Our installers lose too much time putting LC ends on multimode fibre in offices and data rooms. I want a single LC plug they can fit on site in about two minutes, up a ladder, with no mains power and only the stripper, cleaver and red test laser they already carry. They should see on the spot whether it worked, and be able to redo it at least three times. Aqua, please, so nobody mistakes the fibre type. We'd sell about 300,000 a year, and I need the packed unit to cost us under $3.

It has to work in any LC adapter to IEC 61754-20: 4.47 mm square nose, latch catch 8.6 mm behind the front, 1.249 mm ferrule with its tip 10.4 mm ahead of the catch. The mating plug pushes that tip back 0.5 mm, and contact force should then be 5 to 6 N. Ports sit at 6.25 mm pitch and neighbours must stay plugged. One finger should release it, under 10 N, with the latch ears dropping at least 0.8 mm. Cables are 50/125 fibre in 0.9 mm buffer or in 2 and 3 mm cords. The prep gauge leaves 24 mm out of the jacket, 12 mm of it bare glass. The cords must stand a 29 N pull. Keep it under 50 mm long as supplied, with the end face protected from dust.

Loss no worse than 0.75 dB, return loss at least 20 dB, indoors from -10 to 60 °C for ten years. The enclosure needs a V-0 grade. We're a normal connector firm: stamping, turning, milling, grinding, general and precision moulding, die casting, extrusion, spring winding and bench assembly, plus the usual outside suppliers of ceramics, optics, metals and adhesives.

The designer's answer:

## What two minutes on a ladder rules out

The brief asks for a good optical end face without the means to make one on site. That settles the first choice.

| Question | Option | Result |
|---|---|---|
| End face | Epoxy and polish on site | Curing and polishing do not fit two minutes |
| | Fusion-spliced pigtail | Needs a splicer the installer does not carry |
| | **Factory-polished stub, butted to the field fibre** | Only strip, cleave and clamp remain |
| Splice position | Fixed in the housing | The stub must bow at every mating |
| | **Floating with the ferrule** | Fibre slides back into a cord's jacket |
| Clamp | Separate wedge tool | One more tool to carry |
| | **Built-in slider** | Thumb closes it and opens it again |
| Cable grip | Crimped sleeve | Crimp tool; cannot be redone |
| | **Toothed jaws closed by a nut** | Hand-tightened and reversible |

The fixed splice loses on numbers. With 10 mm of free stub and 0.5 mm of push-back, the bow is (2/π)√(10 × 0.5) = 1.4 mm high, at a radius of about 10²/(2π² × 1.4) = 3.6 mm, in every cable. That also nearly fills a 3.1 mm bore.

## Fitting it along 40 mm

From the front come ferrule, splice, spring, cable trough and jaws. The splice lies 9 mm behind the front face. The gauge's 24 mm then puts the jacket end at 33 mm, just ahead of the first jaw tooth, and the 12 mm of bare glass ends at 21 mm, beside the throat that guides the buffer.

The spring sits round the holder's hollow stem, so guiding the fibre takes no extra length. The boot is a 12.95 mm nut. A 20 mm bend-relief boot would bring the supplied length to 50.6 mm, over the limit, so the cable exit is still stiff. That stays open: a flexible boot of up to 19 mm would fit, at 49.6 mm, and has to be worked out for side pull before release.

## Closing on glass 0.125 mm thick

Both fibres lie in one 90° groove in the holder, and a press plate pushes them against its flanks. Open, the plate hangs 0.06 mm below the lands, half a fibre, so the glass cannot escape. Closing lifts it 0.03 mm on to the glass. It still clears the lands by 0.03 mm, so the full force goes through the fibres. A 0.6 mm well in the plate holds index gel at the joint.

The slider is a C-spring with a 4.1 mm stroke. Its floor lifts the plate while its two hooks ride a cam on the holder. The free gap between floor and hooks is 2.11 mm. Open, it spans 2.15 mm and is sprung 0.04 mm, which holds it by friction. Locked, it spans 2.22 mm and is sprung 0.11 mm. The hooks drop 0.02 mm behind a crest, on to a level face, so nothing drives them back. I estimate 16 N on the glass dry and about a third of that in damp air; both need testing.

The window that gives the thumb access also shows the test laser's glow. The thumb pad stays 0.1 mm inside the nose profile, clear of the adapter.

## Contact force

Spring: 0.4 mm wire, 2.5 mm mean diameter, 6 active coils. Rate = 70,000 × 0.4⁴ / (8 × 2.5³ × 6) = 2.4 N/mm. It is compressed from 6.65 to 4.8 mm at rest, which gives 4.4 N, and 5.6 N after 0.5 mm of push-back. The stem's end stops travel at 1 mm. A clip in the holder's waist bears on the window's front wall and sets the ferrule's tip position.

## A latch that must bend and hold

The latch is moulded with the housing. Its leaf is 0.9 mm thick, 3.3 mm wide and 3.6 mm long. The arm turns about 14° (0.24 rad) before the rear block stops it:

- Ear drop: 3.8 × 0.24 = 0.9 mm.
- Mean strain in the leaf: 0.45 × 0.24 / 3.6 = 3%. At the root, 11.8 mm from the finger, it is 3.5%, and the notch there adds more. That nylon stands this at every unplugging isn't shown; the new leaf must be sized to the chosen grade's limit for repeated bending.
- Finger force: 3000 × 0.20 × 0.24 / 3.6 = 40 N·mm, or about 4 N at a 10 mm lever.

The price is pull strength. The catch takes the 29 N pull and the 5.6 N contact force together, about 1.7 mm above the leaf's root. That bends the leaf with 34.6 × 1.7 / 0.45 = 131 MPa, above nylon's yield, unless the adapter's roof backs the arm. The pull lifts the arm, toward engagement, but this is the first thing to test. The leaf must be thicker and its root higher, until it holds these 34.6 N alone; both have to be worked out against release force and strain, which grow with thickness, and the adapter's opening.

## Taking three cables

Housing and lid each carry half a thread and one toothed jaw. The lid opens 40° to lay the cable in. The boot's 30° cone closes the jaws until the teeth stand on a 2.1 mm circle, biting 0.45 mm a side into a 3 mm jacket. Steep tooth flanks face the pull. A tube builds a 2 mm cord up to 2.8 mm. It is taken out for a 3 mm cord, and for 0.9 mm buffer, which the teeth leave free to slide. Aramid yarn is trapped in the thread.

Over four full turns the thread bears on π × 4.6 × 0.3 × 4 = 17 mm², so 29 N means 1.7 MPa.

## Pieces, materials and processes

| Piece | Material | Process and what it asks |
|---|---|---|
| Housing | PA6 V-0, aqua | Injection moulded; halves part on the latch's plane; a pin forms the bore, slides form window and trough |
| Lid | PA6 V-0, aqua | Injection moulded with one slide; thread in phase with the housing's |
| Boot | PA6 V-0 | Injection moulded, then thread cut on a lathe |
| Splice holder | PBT, 30% glass | Precision moulded; ground groove insert and end pins |
| Press plate | PPSU | Injection moulded; gate away from the clamping face |
| Slider | PA6 V-0 | Injection moulded round two pins |
| Retaining clip | PA6 V-0 | Injection moulded, straight pull |
| Dust cap | LDPE | Injection moulded, straight pull |
| Spring | Stainless 304 | Coiled, closed ends |
| Build-up tube | TPE | Cut from extruded tube |

The $3 decides the holder. At two minutes of machining and $1 a minute, a milled metal one would take $2 of it; at 300,000 a year a moulded one spreads its ground tooling thinly. The holder and plate use plastics that swell little, because they locate the glass.

Nylon fills the housing's 0.49 mm side walls and tolerates the snap fits. PEI would keep its spring force better when hot and damp, but needs a much hotter melt and mould. It is the fallback for the slider. Either way the slider is of a V-0 grade, since its exposed pad would miss the brief's rating in plain nylon; its spring force and the laser's glow through it need testing.

The boot's thread is 0.4 mm deep in a 4.3 mm bore, too deep to strip off a core. Cutting it keeps the mould simple but adds an operation. An unscrewing core is the alternative to price.

Bought in: the zirconia ferrule with its fibre stub bonded, polished and cleaved, and the index gel.

## Assembly

1. Put the spring into the housing and the slider into the window.
2. Bond the ferrule into the holder, dose the gel and swing in the press plate.
3. Push this core in from the front, through slider and spring, and snap the clip over its waist.
4. Lay in the tube, snap on the lid, start the boot and fit the cap.

## Check against the brief

| Target | Verdict |
|---|---|
| LC interface | Met in nominal sizes: nose 4.47, catch 8.6, tip 10.4 mm ahead; moulding tolerance to be tested |
| 6.25 mm pitch | Met: 6.0 mm at lid and boot |
| Under 50 mm supplied | Met: 43.6 mm with cap |
| Contact 5 to 6 N | Met at nominal sizes: 5.6 N; a spring 7% stronger would reach 6 N, so its tolerance is to be tested; a tug on a 0.9 mm buffer eases the force |
| Release under 10 N, ears drop 0.8 mm | Met by calculation for the present leaf: 4 N, 0.9 mm; to be worked out again for the stronger one |
| 0.9, 2 and 3 mm cables; 24/12 mm prep | Met in size; the jaws don't grip a 0.9 mm buffer, so the splice's hold on its fibre is to be tested |
| 29 N pull | Missed by calculation: the latch leaf alone is overstressed; the stronger one to be tested in an adapter, with the jaw grip |
| 0.75 dB, 20 dB | To be tested |
| -10 to 60 °C, ten years | To be tested; the nylon slider relaxes |
| Two minutes, laser check, three redos | To be tested |
| Aqua; V-0 enclosure | Aqua met on housing and lid, with a black boot; V-0 met by grade for housing, lid, boot and slider; rating at walls of 0.4 to 0.5 mm to be tested |
| Dust protection | Met by the cap; nothing seals against water |
| Under $3 | Not costed; served by the moulded holder, the one-piece latch and snap assembly |

Two more weak points are mine. The clamp works on steps of 0.02 to 0.09 mm, so the holder, plate and slider need connector-grade tooling. And the jaws can't grip a 0.9 mm buffer. If they pinched it, the fibre would bow in the trough at mating, at an estimated radius of only 3 to 4 mm. That is no better than the fixed splice, and 0.0625 / 3.5 = 1.8% strain is beyond fibre's usual 1% proof test. So the cord tube is taken out for this cable, and the buffer slides freely inside the teeth's 2.1 mm circle; a tug on it eases the contact force and reaches the splice, whose hold needs testing.

The model that follows still has the weak latch leaf and the stiff cable exit. It can't be released until both are changed.

design.py (build123d, millimetres) builds the pieces and their assembly, and ends with product, the parts list, where each made piece names the folder of its shop programs. Its other words: bodies: what moves as one, the first standing still; joins: how the copies of a body hold; joints: a tree, each at 0 in the pose drawn; after: joints that move first; holds_by: the pair that keeps a setting, or hand, or load; loose: taken away before the rest moves; flexible: thin and springy; stops: copies that meet at the end of a range; followers: pushed along until they touch; springs: their two ends; order: each copy with the way it comes from, and how far; show: about six seconds of the product at work; stands: false if it is held, hung or bolted down; mounted: what a wall, door or bench holds; comes_out: pulls right out; tube: a soft hose that may be pinched shut; bends: pressed aside as the other moves; in_place: wound, tied or threaded where it sits; limbs: a latch, tab or flap that bends as part of its piece; yearly: how many are made in a year; spec: the ratings, loads, sizes and flows of such a product; turn: leaves its place by turning; lead: screwed in along its way; tools: tool points with their payload.

FILE: design.py
"""LC multimode field-installable connector. X runs back along the fibre from the housing's front face."""
from math import cos, radians, sin, sqrt, tan

from build123d import *


PLAY = 0.1  # a side, on running fits

# LC plug face to IEC 61754-20
NOSE, NOSE_R, BORE = 4.47, 0.4, 3.1
CATCH_X, ROOT_TOP, EAR_TOP = 8.6, 3.4, 5.05
ROOT_W, EAR_W, ARM_W = 3.3, 4.3, 2.3
FERRULE_D, FERRULE_L, FERRULE_OUT, POLISH_R, FIBRE_D = 1.249, 6.4, 4.95, 12, 0.125
TIP_X, MATED = CATCH_X - 10.4, 0.5  # the free ferrule's tip, and how far its mate pushes it back

# Housing
BLOCK, BLOCK_X, BRIDGE_END, TAIL_X = 5.7, 13.5, 19.3, 25
WINDOW_X, WINDOW_END, WINDOW_Z = 6.2, 16, -1.3
CAVITY_W, CAVITY_TOP = 3.5, 1.7
SEAT_X, THROAT_END, THROAT_D = 21.1, 21.8, 1.1  # wall behind the spring, with the throat that guides the fibre's buffer
TROUGH_W, TROUGH_H = 1.8, 3  # too narrow for a jacket, and high for the fibre's bow

# Latch
ROOT_X, ROOT_END, RAMP_X, THUMB_X, LATCH_END, LATCH_TOP = 1.4, 4.2, 6.6, 13.1, 17.1, 7.05
LATCH_ANGLE, LEAF_T, ARM_T, EAR_T = 15.5, 0.9, 1.3, 0.7
LEAF_X = 3
FLEX_X, LATCH_PRESS = 4.8, 14

# Lid and its hinge
PIVOT_X, PIVOT_Z, PIVOT_D, CHEEK_R = 21, -0.95, 1.4, 1.85
TONGUE_R, TONGUE_ANGLE, TONGUE_END, TONGUE_Z = 2.15, -102, 22.4, -3.4
LID_W, LID_T, BACK_W, BACK_T, LID_WALL_X, LID_OPEN = 6, 0.65, 3.7, 1.15, 24.4, 40
KNUCKLE_R, PIVOT_L = 1.5, 0.4
NECK_W, LID_BOTTOM = LID_W - 2 * (LID_T + PLAY), PIVOT_Z - CHEEK_R

# Cable grip, for a 3 mm jacket or build-up tube; the jaws' diameters are as closed
THREAD_D, THREAD_ROOT_D, PITCH, TURNS, FLANK, CREST_W = 4.9, 4, 1, 5, 7, 0.35
JAW_X, JAW_END = TAIL_X + TURNS * PITCH, 37
JAW_D, JAW_TIP_D, JAW_NOSE_D, JAW_OPEN, CONE_ANGLE = THREAD_ROOT_D, 3.7, 3.3, 1.2, 30
TEETH, TOOTH_PITCH, TOOTH_D, GULLET_D = 4, 1.1, 2.1, 2.7
CORD_D, TUBE_D, TUBE_X, TUBE_L = 2, 2.8, 33, 5
JAW_ROOT_X, JAW_ROOT_Z = JAW_X + 0.1, (JAW_D + TROUGH_H) / 4

# Boot
BOOT_GAP, BOOT_D, BOOT_WAIST_D, BOOT_END_D = 0.25, 6, 5.85, 5.3
BOOT_X, BOOT_L = TAIL_X + BOOT_GAP, TIP_X + 40 - TAIL_X - BOOT_GAP
FLUTES, FLUTE_START, FLUTE_R, FLUTE_DEPTH, FLUTE_PHASE = 8, 6.5, 0.65, 0.25, 13
BOOT_HOLE = 3.2
NUT_D, NUT_BORE, NUT_GROOVE, NUT_L = THREAD_D + 2 * PLAY, 4.3, 0.6, (TURNS + 1) * PITCH  # square thread

# Splice holder. The fibre is cleaved 24 from its jacket, with 12 of bare glass; 11.3 is enough to reach the splice
HEAD_X, HEAD_END, HEAD_D, HEAD_W = TIP_X + FERRULE_OUT, WINDOW_X - PLAY / 2, BORE - 2 * PLAY, 2.7
FERRULE_SEAT, HEAD_BORE = FERRULE_D + 0.02, 1  # a seat for epoxy from a ground core pin, and the bore behind its shoulder
HOLDER_W, HOLDER_TOP, HEEL_X, HEEL_Z, WAIST_W = 2, 1, 12.3, -1.15, 1.5
CAM_RISE, CREST_X, CREST_RISE = 0.07, 10.6, 0.09  # cam under the slider's hooks: its level when locked, and the detent before it
POCKET_END, POCKET_W, LAND_Z, SPLICE_X = 12.6, 1.2, -0.03, 9
STEM_D, FUNNEL_D, PUSH_BACK = 1.95, 0.3, 1
STEM_END = SEAT_X - PUSH_BACK

# Retaining clip, in the holder's waist at the window's front end
CLIP_T, CLIP_BOTTOM = 0.7, -1.95
CLIP_LEG, CLIP_BARB = 0.6, 0.3
STOP_X = WINDOW_X + CLIP_T

# Slider: a C-spring; the holder's cam lifts its hooks 0.04 when it is open, and 0.11 when it is locked
SLIDER_L, SLIDER_BOTTOM, PAD_X, PAD_L, PAD_Z = 5, -1.95, 0.9, 3.4, PLAY - NOSE / 2
SLIDER_X = WINDOW_END - SLIDER_L
STROKE = SLIDER_X - STOP_X
HOOK_L, HOOK_FLAT, HOOK_GAP, HOOK_Z, HOOK_TOP = 4.6, 1.4, 0.8, HOLDER_TOP - 0.04, 1.55
HOOK_LEAD, HOOK_R = 0.1, 0.15

# Press plate: open, it hangs 0.06 under the lands, half a fibre; locked, it bears on the glass alone
PLATE_LIFT, STEP_X, TOE_L, GEL_D, GEL_DEPTH = 0.03, 10.3, 0.6, 0.6, 0.25
PLATE_FACE = -FIBRE_D / 2 - PLATE_LIFT

# Ferrule spring: 4.4 N at rest, 5.6 N mated
SPRING_X, SPRING_D, WIRE, COILS, SPRING_FREE = 16.3, 2.9, 0.4, 6, 6.65
SPRING_L = SEAT_X - SPRING_X

# Dust cap
CAP_L, CAP_HEAD_D, CAP_HEAD_L, CAP_D = 5.4, 3.8, 2.2, 3.5
CAP_SPIGOT_D, CAP_SPIGOT_L, CAP_BORE, CAP_FLOOR_X, CAP_GRIP_D = 2.8, 2, 1.4, -4.1, 1.2

FROM_X = (Align.MIN, Align.CENTER, Align.CENTER)
HANGING = (Align.CENTER, Align.MAX)


def turned(*outline):
    """The solid that an outline of (x, radius) sweeps about the fibre's axis."""
    with BuildPart() as body:
        with BuildSketch():
            Polygon(*outline, align=None)
        revolve(axis=Axis.X)
    return body.part


def rod(d, start, end):
    return turned((start, 0), (end, 0), (end, d / 2), (start, d / 2))


def on_latch(x, above=0):
    """The point at x that lies so far above the latch's sloping underside."""
    return x, ROOT_TOP - LEAF_T + (x - ROOT_END) * tan(radians(LATCH_ANGLE)) + above


def off_pivot(radius, angle):
    return PIVOT_X + radius * cos(radians(angle)), PIVOT_Z + radius * sin(radians(angle))


def thread(crest_d, root_d, crest_w, flank, start):
    """A right-hand ridge, as one solid a turn."""
    crest, foot = crest_d / 2, root_d / 2 - 0.1
    foot_w = crest_w + 2 * (crest - foot) * tan(radians(flank))
    with BuildPart() as turn:
        with BuildLine():
            Helix(PITCH, PITCH, crest)
        with BuildSketch(Plane.XZ):
            Polygon((foot, -foot_w / 2), (crest, -crest_w / 2), (crest, crest_w / 2), (foot, foot_w / 2), align=None)
        sweep(is_frenet=True)
    return [Plane((start + k * PITCH, 0, 0), x_dir=(0, 1, 1), z_dir=(1, 0, 0)) * turn.part for k in range(-1, TURNS + 1)]


def trough(start):
    """The fibre's way through the threaded tail."""
    with BuildPart() as room:
        with BuildSketch(Plane.YZ.offset(start)):
            SlotOverall(TROUGH_H, TROUGH_W, rotation=90)
        extrude(amount=JAW_X - start)
    return room.part


def jaw():
    """The upper toothed jaw: round when the boot has closed it, and moulded sprung open."""
    tooth = [(0, GULLET_D), (0.4, TOOTH_D), (0.6, TOOTH_D), (0.65, GULLET_D)]  # the steep flank faces the pull
    teeth = [(JAW_END - k * TOOTH_PITCH - run, d / 2) for k in range(TEETH) for run, d in tooth]
    nose_l = (JAW_TIP_D - JAW_NOSE_D) / 2 / tan(radians(CONE_ANGLE))
    with BuildPart() as closed:
        add(turned((JAW_X - 0.1, TROUGH_H / 2 + 0.03), (JAW_X - 0.1, JAW_D / 2 - 0.03), (JAW_END - nose_l, JAW_TIP_D / 2), (JAW_END, JAW_NOSE_D / 2), *teeth))
        split(bisect_by=Plane.XY.offset(0.15))
    return closed.part.rotate(Axis((JAW_ROOT_X, 0, JAW_ROOT_Z), (0, 1, 0)), -JAW_OPEN)


def half_tail(keep):
    """Half of the boot's thread and one jaw: the top half is the housing's, the bottom half the lid's."""
    with BuildPart() as tail:
        add(rod(THREAD_ROOT_D, TAIL_X - 2 * PITCH, JAW_X + 2 * PITCH))
        for ridge in thread(THREAD_D, THREAD_ROOT_D, CREST_W, FLANK, TAIL_X):
            add(ridge)
        add(turned((TAIL_X, 0), (TAIL_X, BOOT_D / 2), (JAW_X - PITCH, BOOT_D / 2), (JAW_X, JAW_D / 2 + 0.05), (JAW_X, 0)), mode=Mode.INTERSECT)
        split(bisect_by=Plane.XY, keep=keep)
        add(jaw().rotate(Axis.X, 0 if keep == Keep.TOP else 180))
    return tail.part


def latch():
    """Root, thin leaf, ramp with its two ears, and thumb lever."""
    with BuildSketch() as side:
        Polygon((ROOT_X, CAVITY_TOP), (ROOT_X, ROOT_TOP), (ROOT_END, ROOT_TOP), on_latch(RAMP_X, LEAF_T), on_latch(RAMP_X + 1, ARM_T),
                on_latch(THUMB_X, ARM_T), (THUMB_X + 0.4, LATCH_TOP), (THUMB_X + 2.2, LATCH_TOP), on_latch(LATCH_END, 0.7),
                on_latch(LATCH_END), on_latch(ROOT_END), (LEAF_X, ROOT_TOP - LEAF_T), (LEAF_X, CAVITY_TOP), align=None)
        fillet(side.vertices().filter_by_position(Axis.Y, NOSE / 2, LATCH_TOP + 1), 0.3)
    with BuildPart() as lever:
        with BuildSketch(Plane.XZ):
            add(side.sketch)
        extrude(amount=ARM_W / 2, both=True)
        with BuildSketch(Plane.XZ):
            add(side.sketch)
            Rectangle(2 * CATCH_X, 2 * EAR_TOP, mode=Mode.INTERSECT)
        extrude(amount=ROOT_W / 2, both=True)
        with BuildSketch(Plane.XZ):
            add(side.sketch)
            Polygon(on_latch(RAMP_X, ARM_T - EAR_T), on_latch(CATCH_X, ARM_T - EAR_T), (CATCH_X, EAR_TOP), (RAMP_X, EAR_TOP),
                    align=None, mode=Mode.INTERSECT)
        extrude(amount=EAR_W / 2, both=True)
    return lever.part


def make_housing():
    with BuildPart() as housing:
        # Nose and rear block
        with BuildSketch(Plane.YZ):
            RectangleRounded(NOSE, NOSE, NOSE_R)
        extrude(amount=BLOCK_X)
        chamfer(housing.edges().group_by(Axis.X)[0], 0.15)
        with BuildSketch(Plane.YZ.offset(BLOCK_X)):
            RectangleRounded(BLOCK, BLOCK, NOSE_R)
        extrude(amount=TAIL_X - BLOCK_X)
        # Room for the lid round the knuckle, and the face that stops its tongue
        with BuildSketch(Plane.XZ):
            Polygon((BRIDGE_END, -BLOCK), (TAIL_X, -BLOCK), (TAIL_X, 0), (PIVOT_X, 0), (PIVOT_X, PIVOT_Z),
                    off_pivot(TONGUE_R + PLAY, TONGUE_ANGLE - LID_OPEN), (BRIDGE_END, -BLOCK / 2), align=None)
            with Locations((PIVOT_X, PIVOT_Z)):
                Circle(KNUCKLE_R, mode=Mode.SUBTRACT)
        extrude(amount=BLOCK, both=True, mode=Mode.SUBTRACT)
        # Recesses for the cheeks
        with BuildSketch(Plane.XZ.offset(NECK_W / 2), Plane.XZ.offset(-NECK_W / 2 - LID_T)):
            with Locations((PIVOT_X, PIVOT_Z)):
                Circle(CHEEK_R + PLAY)
                Rectangle(2 * (CHEEK_R + PLAY), BLOCK, align=HANGING)
        extrude(amount=LID_T, mode=Mode.SUBTRACT)
        # Pivot stubs
        top, low = NECK_W / 2 + PIVOT_L, PIVOT_Z - PIVOT_D / 2 - PLAY
        with BuildSketch(Plane.XZ):
            with Locations((PIVOT_X, PIVOT_Z)):
                Circle(PIVOT_D / 2)
        extrude(amount=top, both=True)
        with BuildSketch(Plane.YZ.offset(PIVOT_X)):
            Polygon((NECK_W / 2 + 0.05, low), (top, low), (top, PIVOT_Z - 0.25), align=None)
            mirror(about=Plane.YZ)
        extrude(amount=PIVOT_D, both=True, mode=Mode.SUBTRACT)
        # Window, and the cavity in which the slider runs
        with BuildSketch(Plane.XZ):
            with Locations((WINDOW_X, WINDOW_Z)):
                RectangleRounded(WINDOW_END - WINDOW_X, BLOCK, 0.15, align=(Align.MIN, Align.MAX))
        extrude(amount=BLOCK, both=True, mode=Mode.SUBTRACT)
        with BuildSketch(Plane.YZ.offset(WINDOW_X)):
            with Locations((0, CAVITY_TOP)):
                RectangleRounded(CAVITY_W, BLOCK, 0.2, align=HANGING)
        extrude(amount=WINDOW_END - WINDOW_X, mode=Mode.SUBTRACT)
        add(latch())
        add(half_tail(Keep.TOP))
        # Nose bore, drafted spring pocket and throat
        add(turned((0, 0), (THROAT_END, 0), (THROAT_END, THROAT_D / 2 + 0.1), (THROAT_END - 0.3, THROAT_D / 2), (SEAT_X, THROAT_D / 2),
                   (SEAT_X, BORE / 2 - 0.045), (WINDOW_END, BORE / 2), (0, BORE / 2)), mode=Mode.SUBTRACT)
        # Cable trough, and the open funnel that leads from it to the throat
        add(trough(TAIL_X), mode=Mode.SUBTRACT)
        for x, width, top in (THROAT_END, THROAT_D + 0.3, THROAT_D / 2 + 0.15), (TAIL_X, TROUGH_W, TROUGH_H / 2):
            with BuildSketch(Plane.YZ.offset(x)):
                with Locations((0, top - BLOCK / 2)):
                    SlotOverall(BLOCK, width, rotation=90)
        loft(mode=Mode.SUBTRACT)
    return housing.part


def make_lid():
    with BuildPart() as lid:
        # Cheeks and end wall
        with BuildSketch(Plane.XZ):
            Polygon((PIVOT_X, LID_BOTTOM), (TAIL_X, LID_BOTTOM), (TAIL_X, 0), (PIVOT_X, 0), align=None)
            with Locations((PIVOT_X, PIVOT_Z)):
                Circle(CHEEK_R)
        extrude(amount=LID_W / 2, both=True)
        rims = lid.edges().filter_by(Axis.Y, reverse=True)
        fillet(rims.filter_by(GeomType.CIRCLE) + rims.filter_by(Axis.X).group_by(Axis.Z)[0], 0.2)
        with Locations(Plane.XZ * Pos(PIVOT_X, PIVOT_Z)):
            Hole(PIVOT_D / 2 + PLAY)
        Box(LID_WALL_X, LID_W - 2 * LID_T, 2 * BLOCK, align=FROM_X, mode=Mode.SUBTRACT)
        # The back ends in the tongue that stops the open lid; it stands free of the cheeks, so that they can spread
        with BuildSketch(Plane.XZ):
            Polygon((PIVOT_X, PIVOT_Z), off_pivot(TONGUE_R, TONGUE_ANGLE), (PIVOT_X + 0.4, TONGUE_Z + 0.1), (TONGUE_END, TONGUE_Z),
                    (TONGUE_END - 0.1, LID_BOTTOM), (LID_WALL_X, LID_BOTTOM), (LID_WALL_X, LID_BOTTOM + BACK_T), (PIVOT_X, LID_BOTTOM + BACK_T), align=None)
            with Locations((PIVOT_X, PIVOT_Z)):
                Circle(KNUCKLE_R + PLAY, mode=Mode.SUBTRACT)
        extrude(amount=BACK_W / 2, both=True)
        # Half thread, jaw and cable trough
        add(half_tail(Keep.BOTTOM))
        add(trough(LID_WALL_X), mode=Mode.SUBTRACT)
    return lid.part


def make_boot(threaded=True):
    # The cone that closes the jaws as the boot comes home
    cone = [(JAW_END - TAIL_X + (JAW_NOSE_D - d) / 2 / tan(radians(CONE_ANGLE)), d / 2) for d in (BOOT_HOLE, JAW_TIP_D + 0.35)]
    with BuildPart() as boot:
        add(turned((0, NUT_D / 2 + 0.05), (0, BOOT_D / 2 - 0.15), (0.15, BOOT_D / 2), (FLUTE_START, BOOT_WAIST_D / 2), (BOOT_L, BOOT_END_D / 2),
                   (BOOT_L, BOOT_HOLE / 2 + 0.2), (BOOT_L - 0.3, BOOT_HOLE / 2), *cone, (0.5, NUT_BORE / 2)))
        fillet(boot.edges().group_by(Axis.X)[-1].sort_by(SortBy.RADIUS)[-1], 0.25)
        if threaded:
            for groove in thread(NUT_D, NUT_BORE - 0.1, NUT_GROOVE, 0, -BOOT_GAP):
                add(groove, mode=Mode.SUBTRACT)
        # Flutes follow the taper
        start = (FLUTE_START + FLUTE_R, 0, BOOT_WAIST_D / 2 + FLUTE_R - FLUTE_DEPTH)
        taper = (BOOT_L - FLUTE_START, 0, (BOOT_END_D - BOOT_WAIST_D) / 2)
        with BuildPart(Plane(start, x_dir=(0, 1, 0), z_dir=taper), mode=Mode.PRIVATE) as flute:
            Cylinder(FLUTE_R, BOOT_L, align=(Align.CENTER, Align.CENTER, Align.MIN))
            Sphere(FLUTE_R)
        for k in range(FLUTES):
            add(flute.part.rotate(Axis.X, FLUTE_PHASE + k * 360 / FLUTES), mode=Mode.SUBTRACT)
    return boot.part


def v_groove():
    """Section of the 90 degree groove that centres both fibres."""
    apex = FIBRE_D / sqrt(2)
    return (apex - LAND_Z, LAND_Z), (0, apex), (LAND_Z - apex, LAND_Z)


def make_splice_holder():
    seat = TIP_X + FERRULE_L
    with BuildPart() as holder:
        # Body: the cam on top, and underneath the heel on which the open slider rests
        with BuildSketch(Plane.XZ):
            Polygon((HEAD_END, LAND_Z), (HEEL_X - 0.5, LAND_Z), (HEEL_X, HEEL_Z), (SPRING_X, HEEL_Z), (SPRING_X, HOLDER_TOP),
                    (CREST_X + 1.3, HOLDER_TOP), (CREST_X + 0.3, HOLDER_TOP + CREST_RISE), (CREST_X, HOLDER_TOP + CREST_RISE),
                    (CREST_X - 0.3, HOLDER_TOP + CAM_RISE), (HEAD_END, HOLDER_TOP + CAM_RISE), align=None)
        extrude(amount=HOLDER_W / 2, both=True)
        add(rod(HEAD_D, HEAD_X, STEM_END), mode=Mode.INTERSECT)
        # Waist for the clip
        with Locations((HEAD_END, (WAIST_W + BORE) / 2), (HEAD_END, -(WAIST_W + BORE) / 2)):
            Box(STOP_X - HEAD_END, BORE, BORE, align=FROM_X, mode=Mode.SUBTRACT)
        # Head, with flats that keep the gate's scar off the bore, and the stem, whose end stops the ferrule's retreat
        add(turned((HEAD_X, 0), (HEAD_X, HEAD_D / 2 - 0.3), (HEAD_X + 0.3, HEAD_D / 2), (HEAD_END, HEAD_D / 2), (HEAD_END, 0)))
        Box(STEM_END, HEAD_W, BORE, align=FROM_X, mode=Mode.INTERSECT)
        add(turned((SPRING_X, 0), (SPRING_X, STEM_D / 2), (STEM_END - 0.3, STEM_D / 2), (STEM_END, STEM_D / 2 - 0.15), (STEM_END, 0)))
        # Pocket for the plate, with the V-groove in its floor
        with BuildSketch(Plane.YZ.offset(HEAD_END)):
            Polygon((-POCKET_W / 2, -BORE), (POCKET_W / 2, -BORE), (POCKET_W / 2, LAND_Z), *v_groove(), (-POCKET_W / 2, LAND_Z), align=None)
        extrude(amount=POCKET_END - HEAD_END, mode=Mode.SUBTRACT)
        # Ferrule seat, and funnels that run out in the groove from both ends
        add(turned((HEAD_X, 0), (HEAD_END + 1, 0), (HEAD_END, HEAD_BORE / 2), (seat, HEAD_BORE / 2), (seat, FERRULE_SEAT / 2),
                   (HEAD_X + 0.1, FERRULE_SEAT / 2), (HEAD_X, FERRULE_SEAT / 2 + 0.05)), mode=Mode.SUBTRACT)
        add(turned((POCKET_END - 1, 0), (STEM_END, 0), (STEM_END, THROAT_D / 2 + 0.1), (STEM_END - 0.7, FUNNEL_D / 2 + 0.1), (POCKET_END, FUNNEL_D / 2)),
            mode=Mode.SUBTRACT)
    return holder.part


def make_retaining_clip():
    """A fork that snaps over the holder's waist; the spring presses it against the housing, which places the ferrule's tip."""
    inner, base, catch = (WAIST_W + PLAY / 2) / 2, HEEL_Z - 2 * PLAY, HOLDER_TOP + CAM_RISE + PLAY / 2
    top = CAVITY_TOP - PLAY
    with BuildPart() as clip:
        with BuildSketch(Plane.YZ):
            Polygon((0, CLIP_BOTTOM), (inner + CLIP_LEG, CLIP_BOTTOM), (inner + CLIP_LEG, top), (inner, top), (inner - CLIP_BARB, catch + 0.1),
                    (inner - CLIP_BARB, catch), (inner, catch), (inner, base), (0, base), align=None)
            mirror(about=Plane.YZ)
        extrude(amount=CLIP_T)
    return clip.part

def make_press_plate():
    front, rear, back = HEAD_END + PLAY, POCKET_END - PLAY, HEEL_Z - PLATE_LIFT
    with BuildPart() as plate:
        # Clamping face with a lead-in for the fibre; the slider's floor lifts it by the step on its back
        with BuildSketch(Plane.XZ):
            Polygon((front, PLATE_FACE), (front, -HEAD_BORE / 2), (front + 0.15, back), (STEP_X, back), (STEP_X + 0.3, HEEL_Z), (rear, HEEL_Z),
                    (rear, PLATE_FACE - 0.15), (rear - 0.5, PLATE_FACE), align=None)
        extrude(amount=(POCKET_W - PLAY) / 2, both=True)
        # The toe lies in the head's bore, so that the open plate cannot sag
        with BuildSketch(Plane.YZ.offset(front)):
            with Locations((0, -PLAY)):
                Circle(HEAD_BORE / 2 - PLAY)
            with Locations((0, PLATE_FACE - PLAY)):
                Rectangle(HEAD_BORE, HEAD_BORE, align=HANGING, mode=Mode.INTERSECT)
        extrude(amount=-TOE_L)
        # Well that stores gel at the splice
        with Locations((SPLICE_X, 0, PLATE_FACE)):
            Hole(GEL_D / 2, GEL_DEPTH)
    return plate.part


def make_gel():
    """A drop that fills the plate's well, and the groove behind the stub's end."""
    with BuildPart() as gel:
        with BuildSketch(Plane.XY.offset(LAND_Z)):
            Circle(GEL_D / 2)
        extrude(amount=-GEL_DEPTH - FIBRE_D / 2 - LAND_Z)
        with BuildSketch(Plane.YZ):
            Polygon(*v_groove(), align=None)
        extrude(amount=GEL_D / 3)
        add(rod(FIBRE_D, -GEL_D, 0), mode=Mode.SUBTRACT)
    return gel.part

def make_slider():
    outer, inner, middle = CAVITY_W / 2 - PLAY, (HOLDER_W + PLAY) / 2, SLIDER_L / 2
    foot, root = (inner, HEEL_Z), (inner - 0.02, HOOK_Z + 0.15)
    with BuildPart() as slider:
        # Floor, with a sloping nose, a lead-in for the holder's heel, and a thumb pad that stays inside the LC frame
        with BuildSketch(Plane.XZ):
            Polygon((0.2, HEEL_Z), (0, HEEL_Z - 0.1), (0, SLIDER_BOTTOM + 0.1), (PAD_X - 0.3, SLIDER_BOTTOM), (PAD_X, PAD_Z), (PAD_X + PAD_L, PAD_Z),
                    (PAD_X + PAD_L + 0.1, SLIDER_BOTTOM), (SLIDER_L, SLIDER_BOTTOM), (SLIDER_L, HEEL_Z - 0.1), (SLIDER_L - 0.2, HEEL_Z), align=None)
        extrude(amount=outer, both=True)
        # Two springy hooks reach over the holder and draw the floor up; they lean in, for room to spread
        with BuildSketch(Plane.YZ.offset(middle)) as hooks:
            Polygon((outer, HEEL_Z), (outer - 0.1, HOOK_TOP), (HOOK_GAP / 2, HOOK_TOP - 0.1), (HOOK_GAP / 2, HOOK_Z), root, foot,
                    (HOOK_GAP / 2, HEEL_Z), (outer, WINDOW_Z), align=None)
            fillet(hooks.vertices().sort_by(Axis.Y)[-1], 0.5)
            fillet([hooks.vertices().sort_by_distance(corner)[0] for corner in (foot, root)], HOOK_R)
            mirror(about=Plane.YZ)
        extrude(amount=HOOK_L / 2, both=True)
        # Lead-ins at both ends of the hooks
        with BuildSketch(Plane((middle, 0, HOOK_Z), x_dir=(1, 0, 0), z_dir=(0, -1, 0))):
            Polygon((HOOK_FLAT / 2, 0), (HOOK_L / 2, 0), (HOOK_L / 2, HOOK_LEAD), align=None)
            mirror(about=Plane.YZ)
        extrude(amount=root[0] - HOOK_R, both=True, mode=Mode.SUBTRACT)
        # Three-cornered notch for a fingernail
        with BuildSketch(Plane.XY.offset(PAD_Z)):
            with Locations((PAD_X + PAD_L / 2 + 0.3, 0)):
                RegularPolygon(1.4, 3, rotation=180)
        extrude(amount=0.2, mode=Mode.SUBTRACT)
    return slider.part


def make_dust_cap():
    neck, rib_r = CAP_HEAD_L - CAP_L, 0.25
    with BuildPart() as cap:
        add(turned((-CAP_L, 0), (-CAP_L, CAP_HEAD_D / 2), (neck, CAP_HEAD_D / 2), (neck + 0.3, CAP_D / 2), (0, CAP_D / 2),
                   (0, CAP_SPIGOT_D / 2), (CAP_SPIGOT_L, CAP_SPIGOT_D / 2 - 0.05), (CAP_SPIGOT_L, CAP_BORE / 2 + 0.2),
                   (CAP_SPIGOT_L - 0.4, CAP_BORE / 2), (CAP_FLOOR_X, CAP_BORE / 2), (CAP_FLOOR_X, 0)))
        fillet(cap.edges().group_by(Axis.X)[0], 0.5)
        # Four soft ribs, 0.05 tight across, grip the ferrule and let the air out
        with BuildSketch(Plane.YZ.offset(CAP_FLOOR_X)):
            with PolarLocations(CAP_GRIP_D / 2 + rib_r, 4):
                Circle(rib_r)
        extrude(amount=CAP_SPIGOT_L - 1 - CAP_FLOOR_X)
    return cap.part


def make_ferrule():
    with BuildPart() as ferrule:
        add(rod(FERRULE_D, 0, FERRULE_L))
        chamfer(ferrule.edges().group_by(Axis.X)[0], 0.25)
        # The end face is polished to a dome, together with the stub
        with Locations((POLISH_R, 0, 0)):
            Sphere(POLISH_R, mode=Mode.INTERSECT)
        add(rod(FIBRE_D + 0.003, 0, FERRULE_L), mode=Mode.SUBTRACT)
    return ferrule.part


def make_fibre_stub():
    return rod(FIBRE_D, 0, SPLICE_X - TIP_X)


def make_cord_tube():
    """Builds a 2 mm cord up to the jaws' size; taken out for 0.9 mm buffer, which must slide."""
    return turned((0, CORD_D / 2), (TUBE_L, CORD_D / 2), (TUBE_L, TUBE_D / 2), (0, TUBE_D / 2))


def make_spring():
    with BuildPart() as spring:
        with BuildSketch():
            Circle(SPRING_D / 2)
            Circle(SPRING_D / 2 - WIRE, mode=Mode.SUBTRACT)
        extrude(amount=SPRING_L)
    return spring.part


def at(x, z=0):
    """A place in the product, measured from the fibre's axis."""
    return x, 0, z - TONGUE_Z


if __name__ == "__main__":
    assembly = Compound(children=[
        Location(at(0)) * make_housing(),  # Housing-1
        Location(at(0)) * make_lid(),  # Lid-1
        Location(at(BOOT_X)) * make_boot(),  # Boot-1
        Location(at(0)) * make_splice_holder(),  # Splice holder-1
        Location(at(0)) * make_press_plate(),  # Press plate-1
        Location(at(SLIDER_X)) * make_slider(),  # Slider-1
        Location(at(WINDOW_X)) * make_retaining_clip(),  # Retaining clip-1
        Location(at(TIP_X)) * make_ferrule(),  # Ferrule-1
        Location(at(TIP_X)) * make_fibre_stub(),  # Fibre stub-1
        Location(at(SPRING_X), (0, 90, 0)) * make_spring(),  # Spring-1
        Location(at(0)) * make_dust_cap(),  # Dust cap-1
        Location(at(SPLICE_X)) * make_gel(),  # Gel-1
        Location(at(TUBE_X)) * make_cord_tube(),  # Cord tube-1
    ])

AQUA, AMBER, BLACK, WHITE = "#218ca0 plastic", "#ecd98e plastic", "#161214 plastic", "#e8e6ea plastic"
CAP_OFF, BOOT_HOME, BOOT_OFF = 5, -360 * BOOT_GAP / PITCH, 360 * 13
JAWS = [("upper jaw", "Housing-1", 1), ("lower jaw", "Lid-1", -1)]
STUB_FERRULE = "LC/UPC stub ferrule 1.249 x 6.4, zirconia, with 50/125 fibre bonded in, pre-polished and cleaved"

product = {
    "name": "LC multimode field-installable connector",
    "yearly": 300000,
    "pieces": {
        # holder and plate, which touch the glass, are of grades that hardly swell
        # The slider and the cap are translucent, and the ferrule is white ceramic
        "Housing": {"folder": "housing", "material": "PA6 V0", "finish": AQUA},
        "Lid": {"folder": "lid", "material": "PA6 V0", "finish": AQUA},
        "Boot": {"folder": "boot", "material": "PA6 V0", "finish": BLACK},
        "Splice holder": {"folder": "splice_holder", "material": "PBT-GF30", "finish": AMBER},
        "Slider": {"folder": "slider", "material": "PA6 V0", "finish": AMBER, "flexible": True},
        "Retaining clip": {"folder": "retaining_clip", "material": "PA6 V0", "finish": BLACK},
        "Press plate": {"folder": "press_plate", "material": "PPSU", "finish": AMBER},
        "Dust cap": {"folder": "dust_cap", "material": "LDPE", "finish": WHITE},
        "Spring": {"folder": "spring", "material": "stainless steel 304", "finish": "stainless steel"},
        "Cord tube": {"folder": "cord_tube", "material": "TPE", "finish": WHITE},
        "Ferrule": {"bought": STUB_FERRULE, "material": "zirconia ceramic", "finish": "white plastic", "grams": 0.05},
        "Fibre stub": {"bought": STUB_FERRULE, "material": "glass", "finish": "clear", "grams": 0.001},
        "Gel": {"bought": "index-matching gel, n 1.46, 0.1 microlitre", "material": "silicone gel", "finish": "clear", "grams": 0.0001},
    },
    "bodies": {"housing": ["Housing-1"], "core": ["Splice holder-1", "Ferrule-1", "Fibre stub-1", "Gel-1", "Retaining clip-1"], "plate": ["Press plate-1"],
               "slider": ["Slider-1"], "lid": ["Lid-1"], "boot": ["Boot-1"], "cap": ["Dust cap-1"], "tube": ["Cord tube-1"]},
    # Stub and ferrule are bonded with fibre-optic epoxy; the lid turns freely on the stubs that it snaps over
    "joins": [["Fibre stub-1", "Ferrule-1", "glue"], ["Ferrule-1", "Splice holder-1", "glue"], ["Retaining clip-1", "Splice holder-1", "snap"],
              ["Lid-1", "Housing-1", "snap"]],
    "joints": [
        {"name": "cap", "type": "slide", "on": "core", "moves": "cap", "at": at(0), "axis": [-1, 0, 0], "range": [0, CAP_OFF], "loose": True,
         "holds_by": ["Dust cap-1", "Ferrule-1"]},
        {"name": "tube", "type": "slide", "on": "housing", "moves": "tube", "at": at(TUBE_X), "axis": [1, 0, 0], "range": [0, TUBE_L + 1], "loose": True,
         "holds_by": ["Cord tube-1", "Housing-1"]},
        {"name": "ferrule", "type": "slide", "on": "housing", "moves": "core", "at": at(HEAD_X), "axis": [1, 0, 0], "range": [0, PUSH_BACK],
         "after": {"slider": STROKE}},  # it also retreats with the slider open, which then stays against the window's end
        {"name": "slider", "type": "slide", "on": "core", "moves": "slider", "at": at(SLIDER_X), "axis": [-1, 0, 0], "range": [0, STROKE],
         "holds_by": ["Slider-1", "Splice holder-1"]},  # its hooks grip at both ends, and click over the crest between them
        {"name": "plate", "type": "slide", "on": "core", "moves": "plate", "at": at(SPLICE_X), "axis": [0, 0, 1], "range": [0, PLATE_LIFT]},
        {"name": "boot", "type": "screw", "on": "housing", "moves": "boot", "at": at(BOOT_X), "axis": [1, 0, 0], "pitch": PITCH,
         "range": [BOOT_HOME, BOOT_OFF], "comes_out": True},
        {"name": "lid", "type": "hinge", "on": "housing", "moves": "lid", "at": at(PIVOT_X, PIVOT_Z), "axis": [0, 1, 0], "range": [0, LID_OPEN],
         "after": {"boot": BOOT_OFF}, "holds_by": "hand"},  # a free flap once the boot, which locks it shut, is off
    ],
    "limbs": [{"name": "latch", "of": "Housing-1", "box": [[FLEX_X, -EAR_W, BLOCK / 2 + 0.02], [LATCH_END + 1, EAR_W, LATCH_TOP + 1]],
               "at": at(*on_latch(FLEX_X, LEAF_T / 2)), "axis": [0, 1, 0], "range": [0, LATCH_PRESS]},
              *[{"name": name, "of": copy, "box": [[JAW_ROOT_X, -BORE, -BORE], [JAW_END + 1, BORE, BORE]],
                 "at": at(JAW_ROOT_X, side * JAW_ROOT_Z), "axis": [0, side, 0], "range": [0, JAW_OPEN]} for name, copy, side in JAWS]],
    "stops": [{"joint": "ferrule", "at": 0, "between": ["Retaining clip-1", "Housing-1"]},
              {"joint": "ferrule", "at": PUSH_BACK, "between": ["Splice holder-1", "Housing-1"]},
              {"joint": "slider", "at": 0, "between": ["Slider-1", "Housing-1"]},
              {"joint": "slider", "at": STROKE, "between": ["Slider-1", "Retaining clip-1"]},
              {"joint": "boot", "at": BOOT_HOME, "between": ["Boot-1", "Housing-1"]},
              {"joint": "lid", "at": LID_OPEN, "between": ["Lid-1", "Housing-1"]}],
    "followers": [{"joint": "plate", "between": ["Press plate-1", "Slider-1"], "toward": -1},
                  *[{"joint": name, "between": [name, "Boot-1"], "toward": -1} for name, _, _ in JAWS]],
    "bends": [["Slider-1", "Splice holder-1"]],
    "springs": [{"copy": "Spring-1", "from": ["housing", at(SEAT_X)], "to": ["core", at(SPRING_X)]}],
    "order": [
        {"put": ["Housing-1"]},
        {"put": ["Spring-1"], "from": [-1, 0, 0], "travel": 25},
        {"put": ["Slider-1"], "path": [[-2, 0, 0], [0, 0, -8]]},
        {"group": "core", "steps": [{"put": ["Splice holder-1"]},
                                    {"put": ["Ferrule-1", "Fibre stub-1"], "from": [-1, 0, 0], "travel": 10},
                                    {"put": ["Gel-1"], "in_place": "poured"},
                                    {"put": ["Press plate-1"], "turn": {"at": at(HEAD_END, -HEAD_BORE / 2), "axis": [0, 1, 0], "angle": 10},
                                     "path": [[0.6, 0, -0.1], [0, 0, -4]]}]},
        {"put": ["@core"], "from": [-1, 0, 0], "travel": 24},
        {"put": ["Retaining clip-1"], "from": [0, 0, -1], "travel": 5},
        {"put": ["Cord tube-1"], "from": [0, 0, -1], "travel": 5},
        {"put": ["Lid-1"], "from": [0, 0, -1], "travel": 8},
        {"put": ["Boot-1"], "from": [1, 0, 0], "travel": 13, "lead": PITCH, "at": at(BOOT_X)},
        {"put": ["Dust cap-1"], "from": [-1, 0, 0], "travel": 8},
    ],
    "show": [{"move": {"cap": CAP_OFF}, "seconds": 0.5}, {"move": {"boot": BOOT_OFF}, "seconds": 1.2}, {"move": {"lid": LID_OPEN}, "seconds": 0.6},
             {"move": {"slider": STROKE}, "seconds": 0.8}, {"move": {"lid": 0}, "seconds": 0.6}, {"move": {"boot": BOOT_HOME}, "seconds": 1.2},
             {"move": {"latch": LATCH_PRESS, "ferrule": MATED}, "seconds": 0.7}, {"move": {"latch": 0}, "seconds": 0.4}],
    "stands": False,
    "mounted": ["Housing-1"],  # latched in an LC adapter, or held in the hand while it is fitted
    "spec": {"mates": [["Housing-1", "LC plug"]],
             "swap": {"pull": [1, 0, 0], "grip": "Housing-1", "release": "latch", "tools": False},
             "loads": [{"on": "Boot-1", "newtons": 29, "way": [1, 0, 0]}],  # cable pull, which enters at jaws and thread
             "size": [43.6, 6, 10.4], "grams": 1},
}
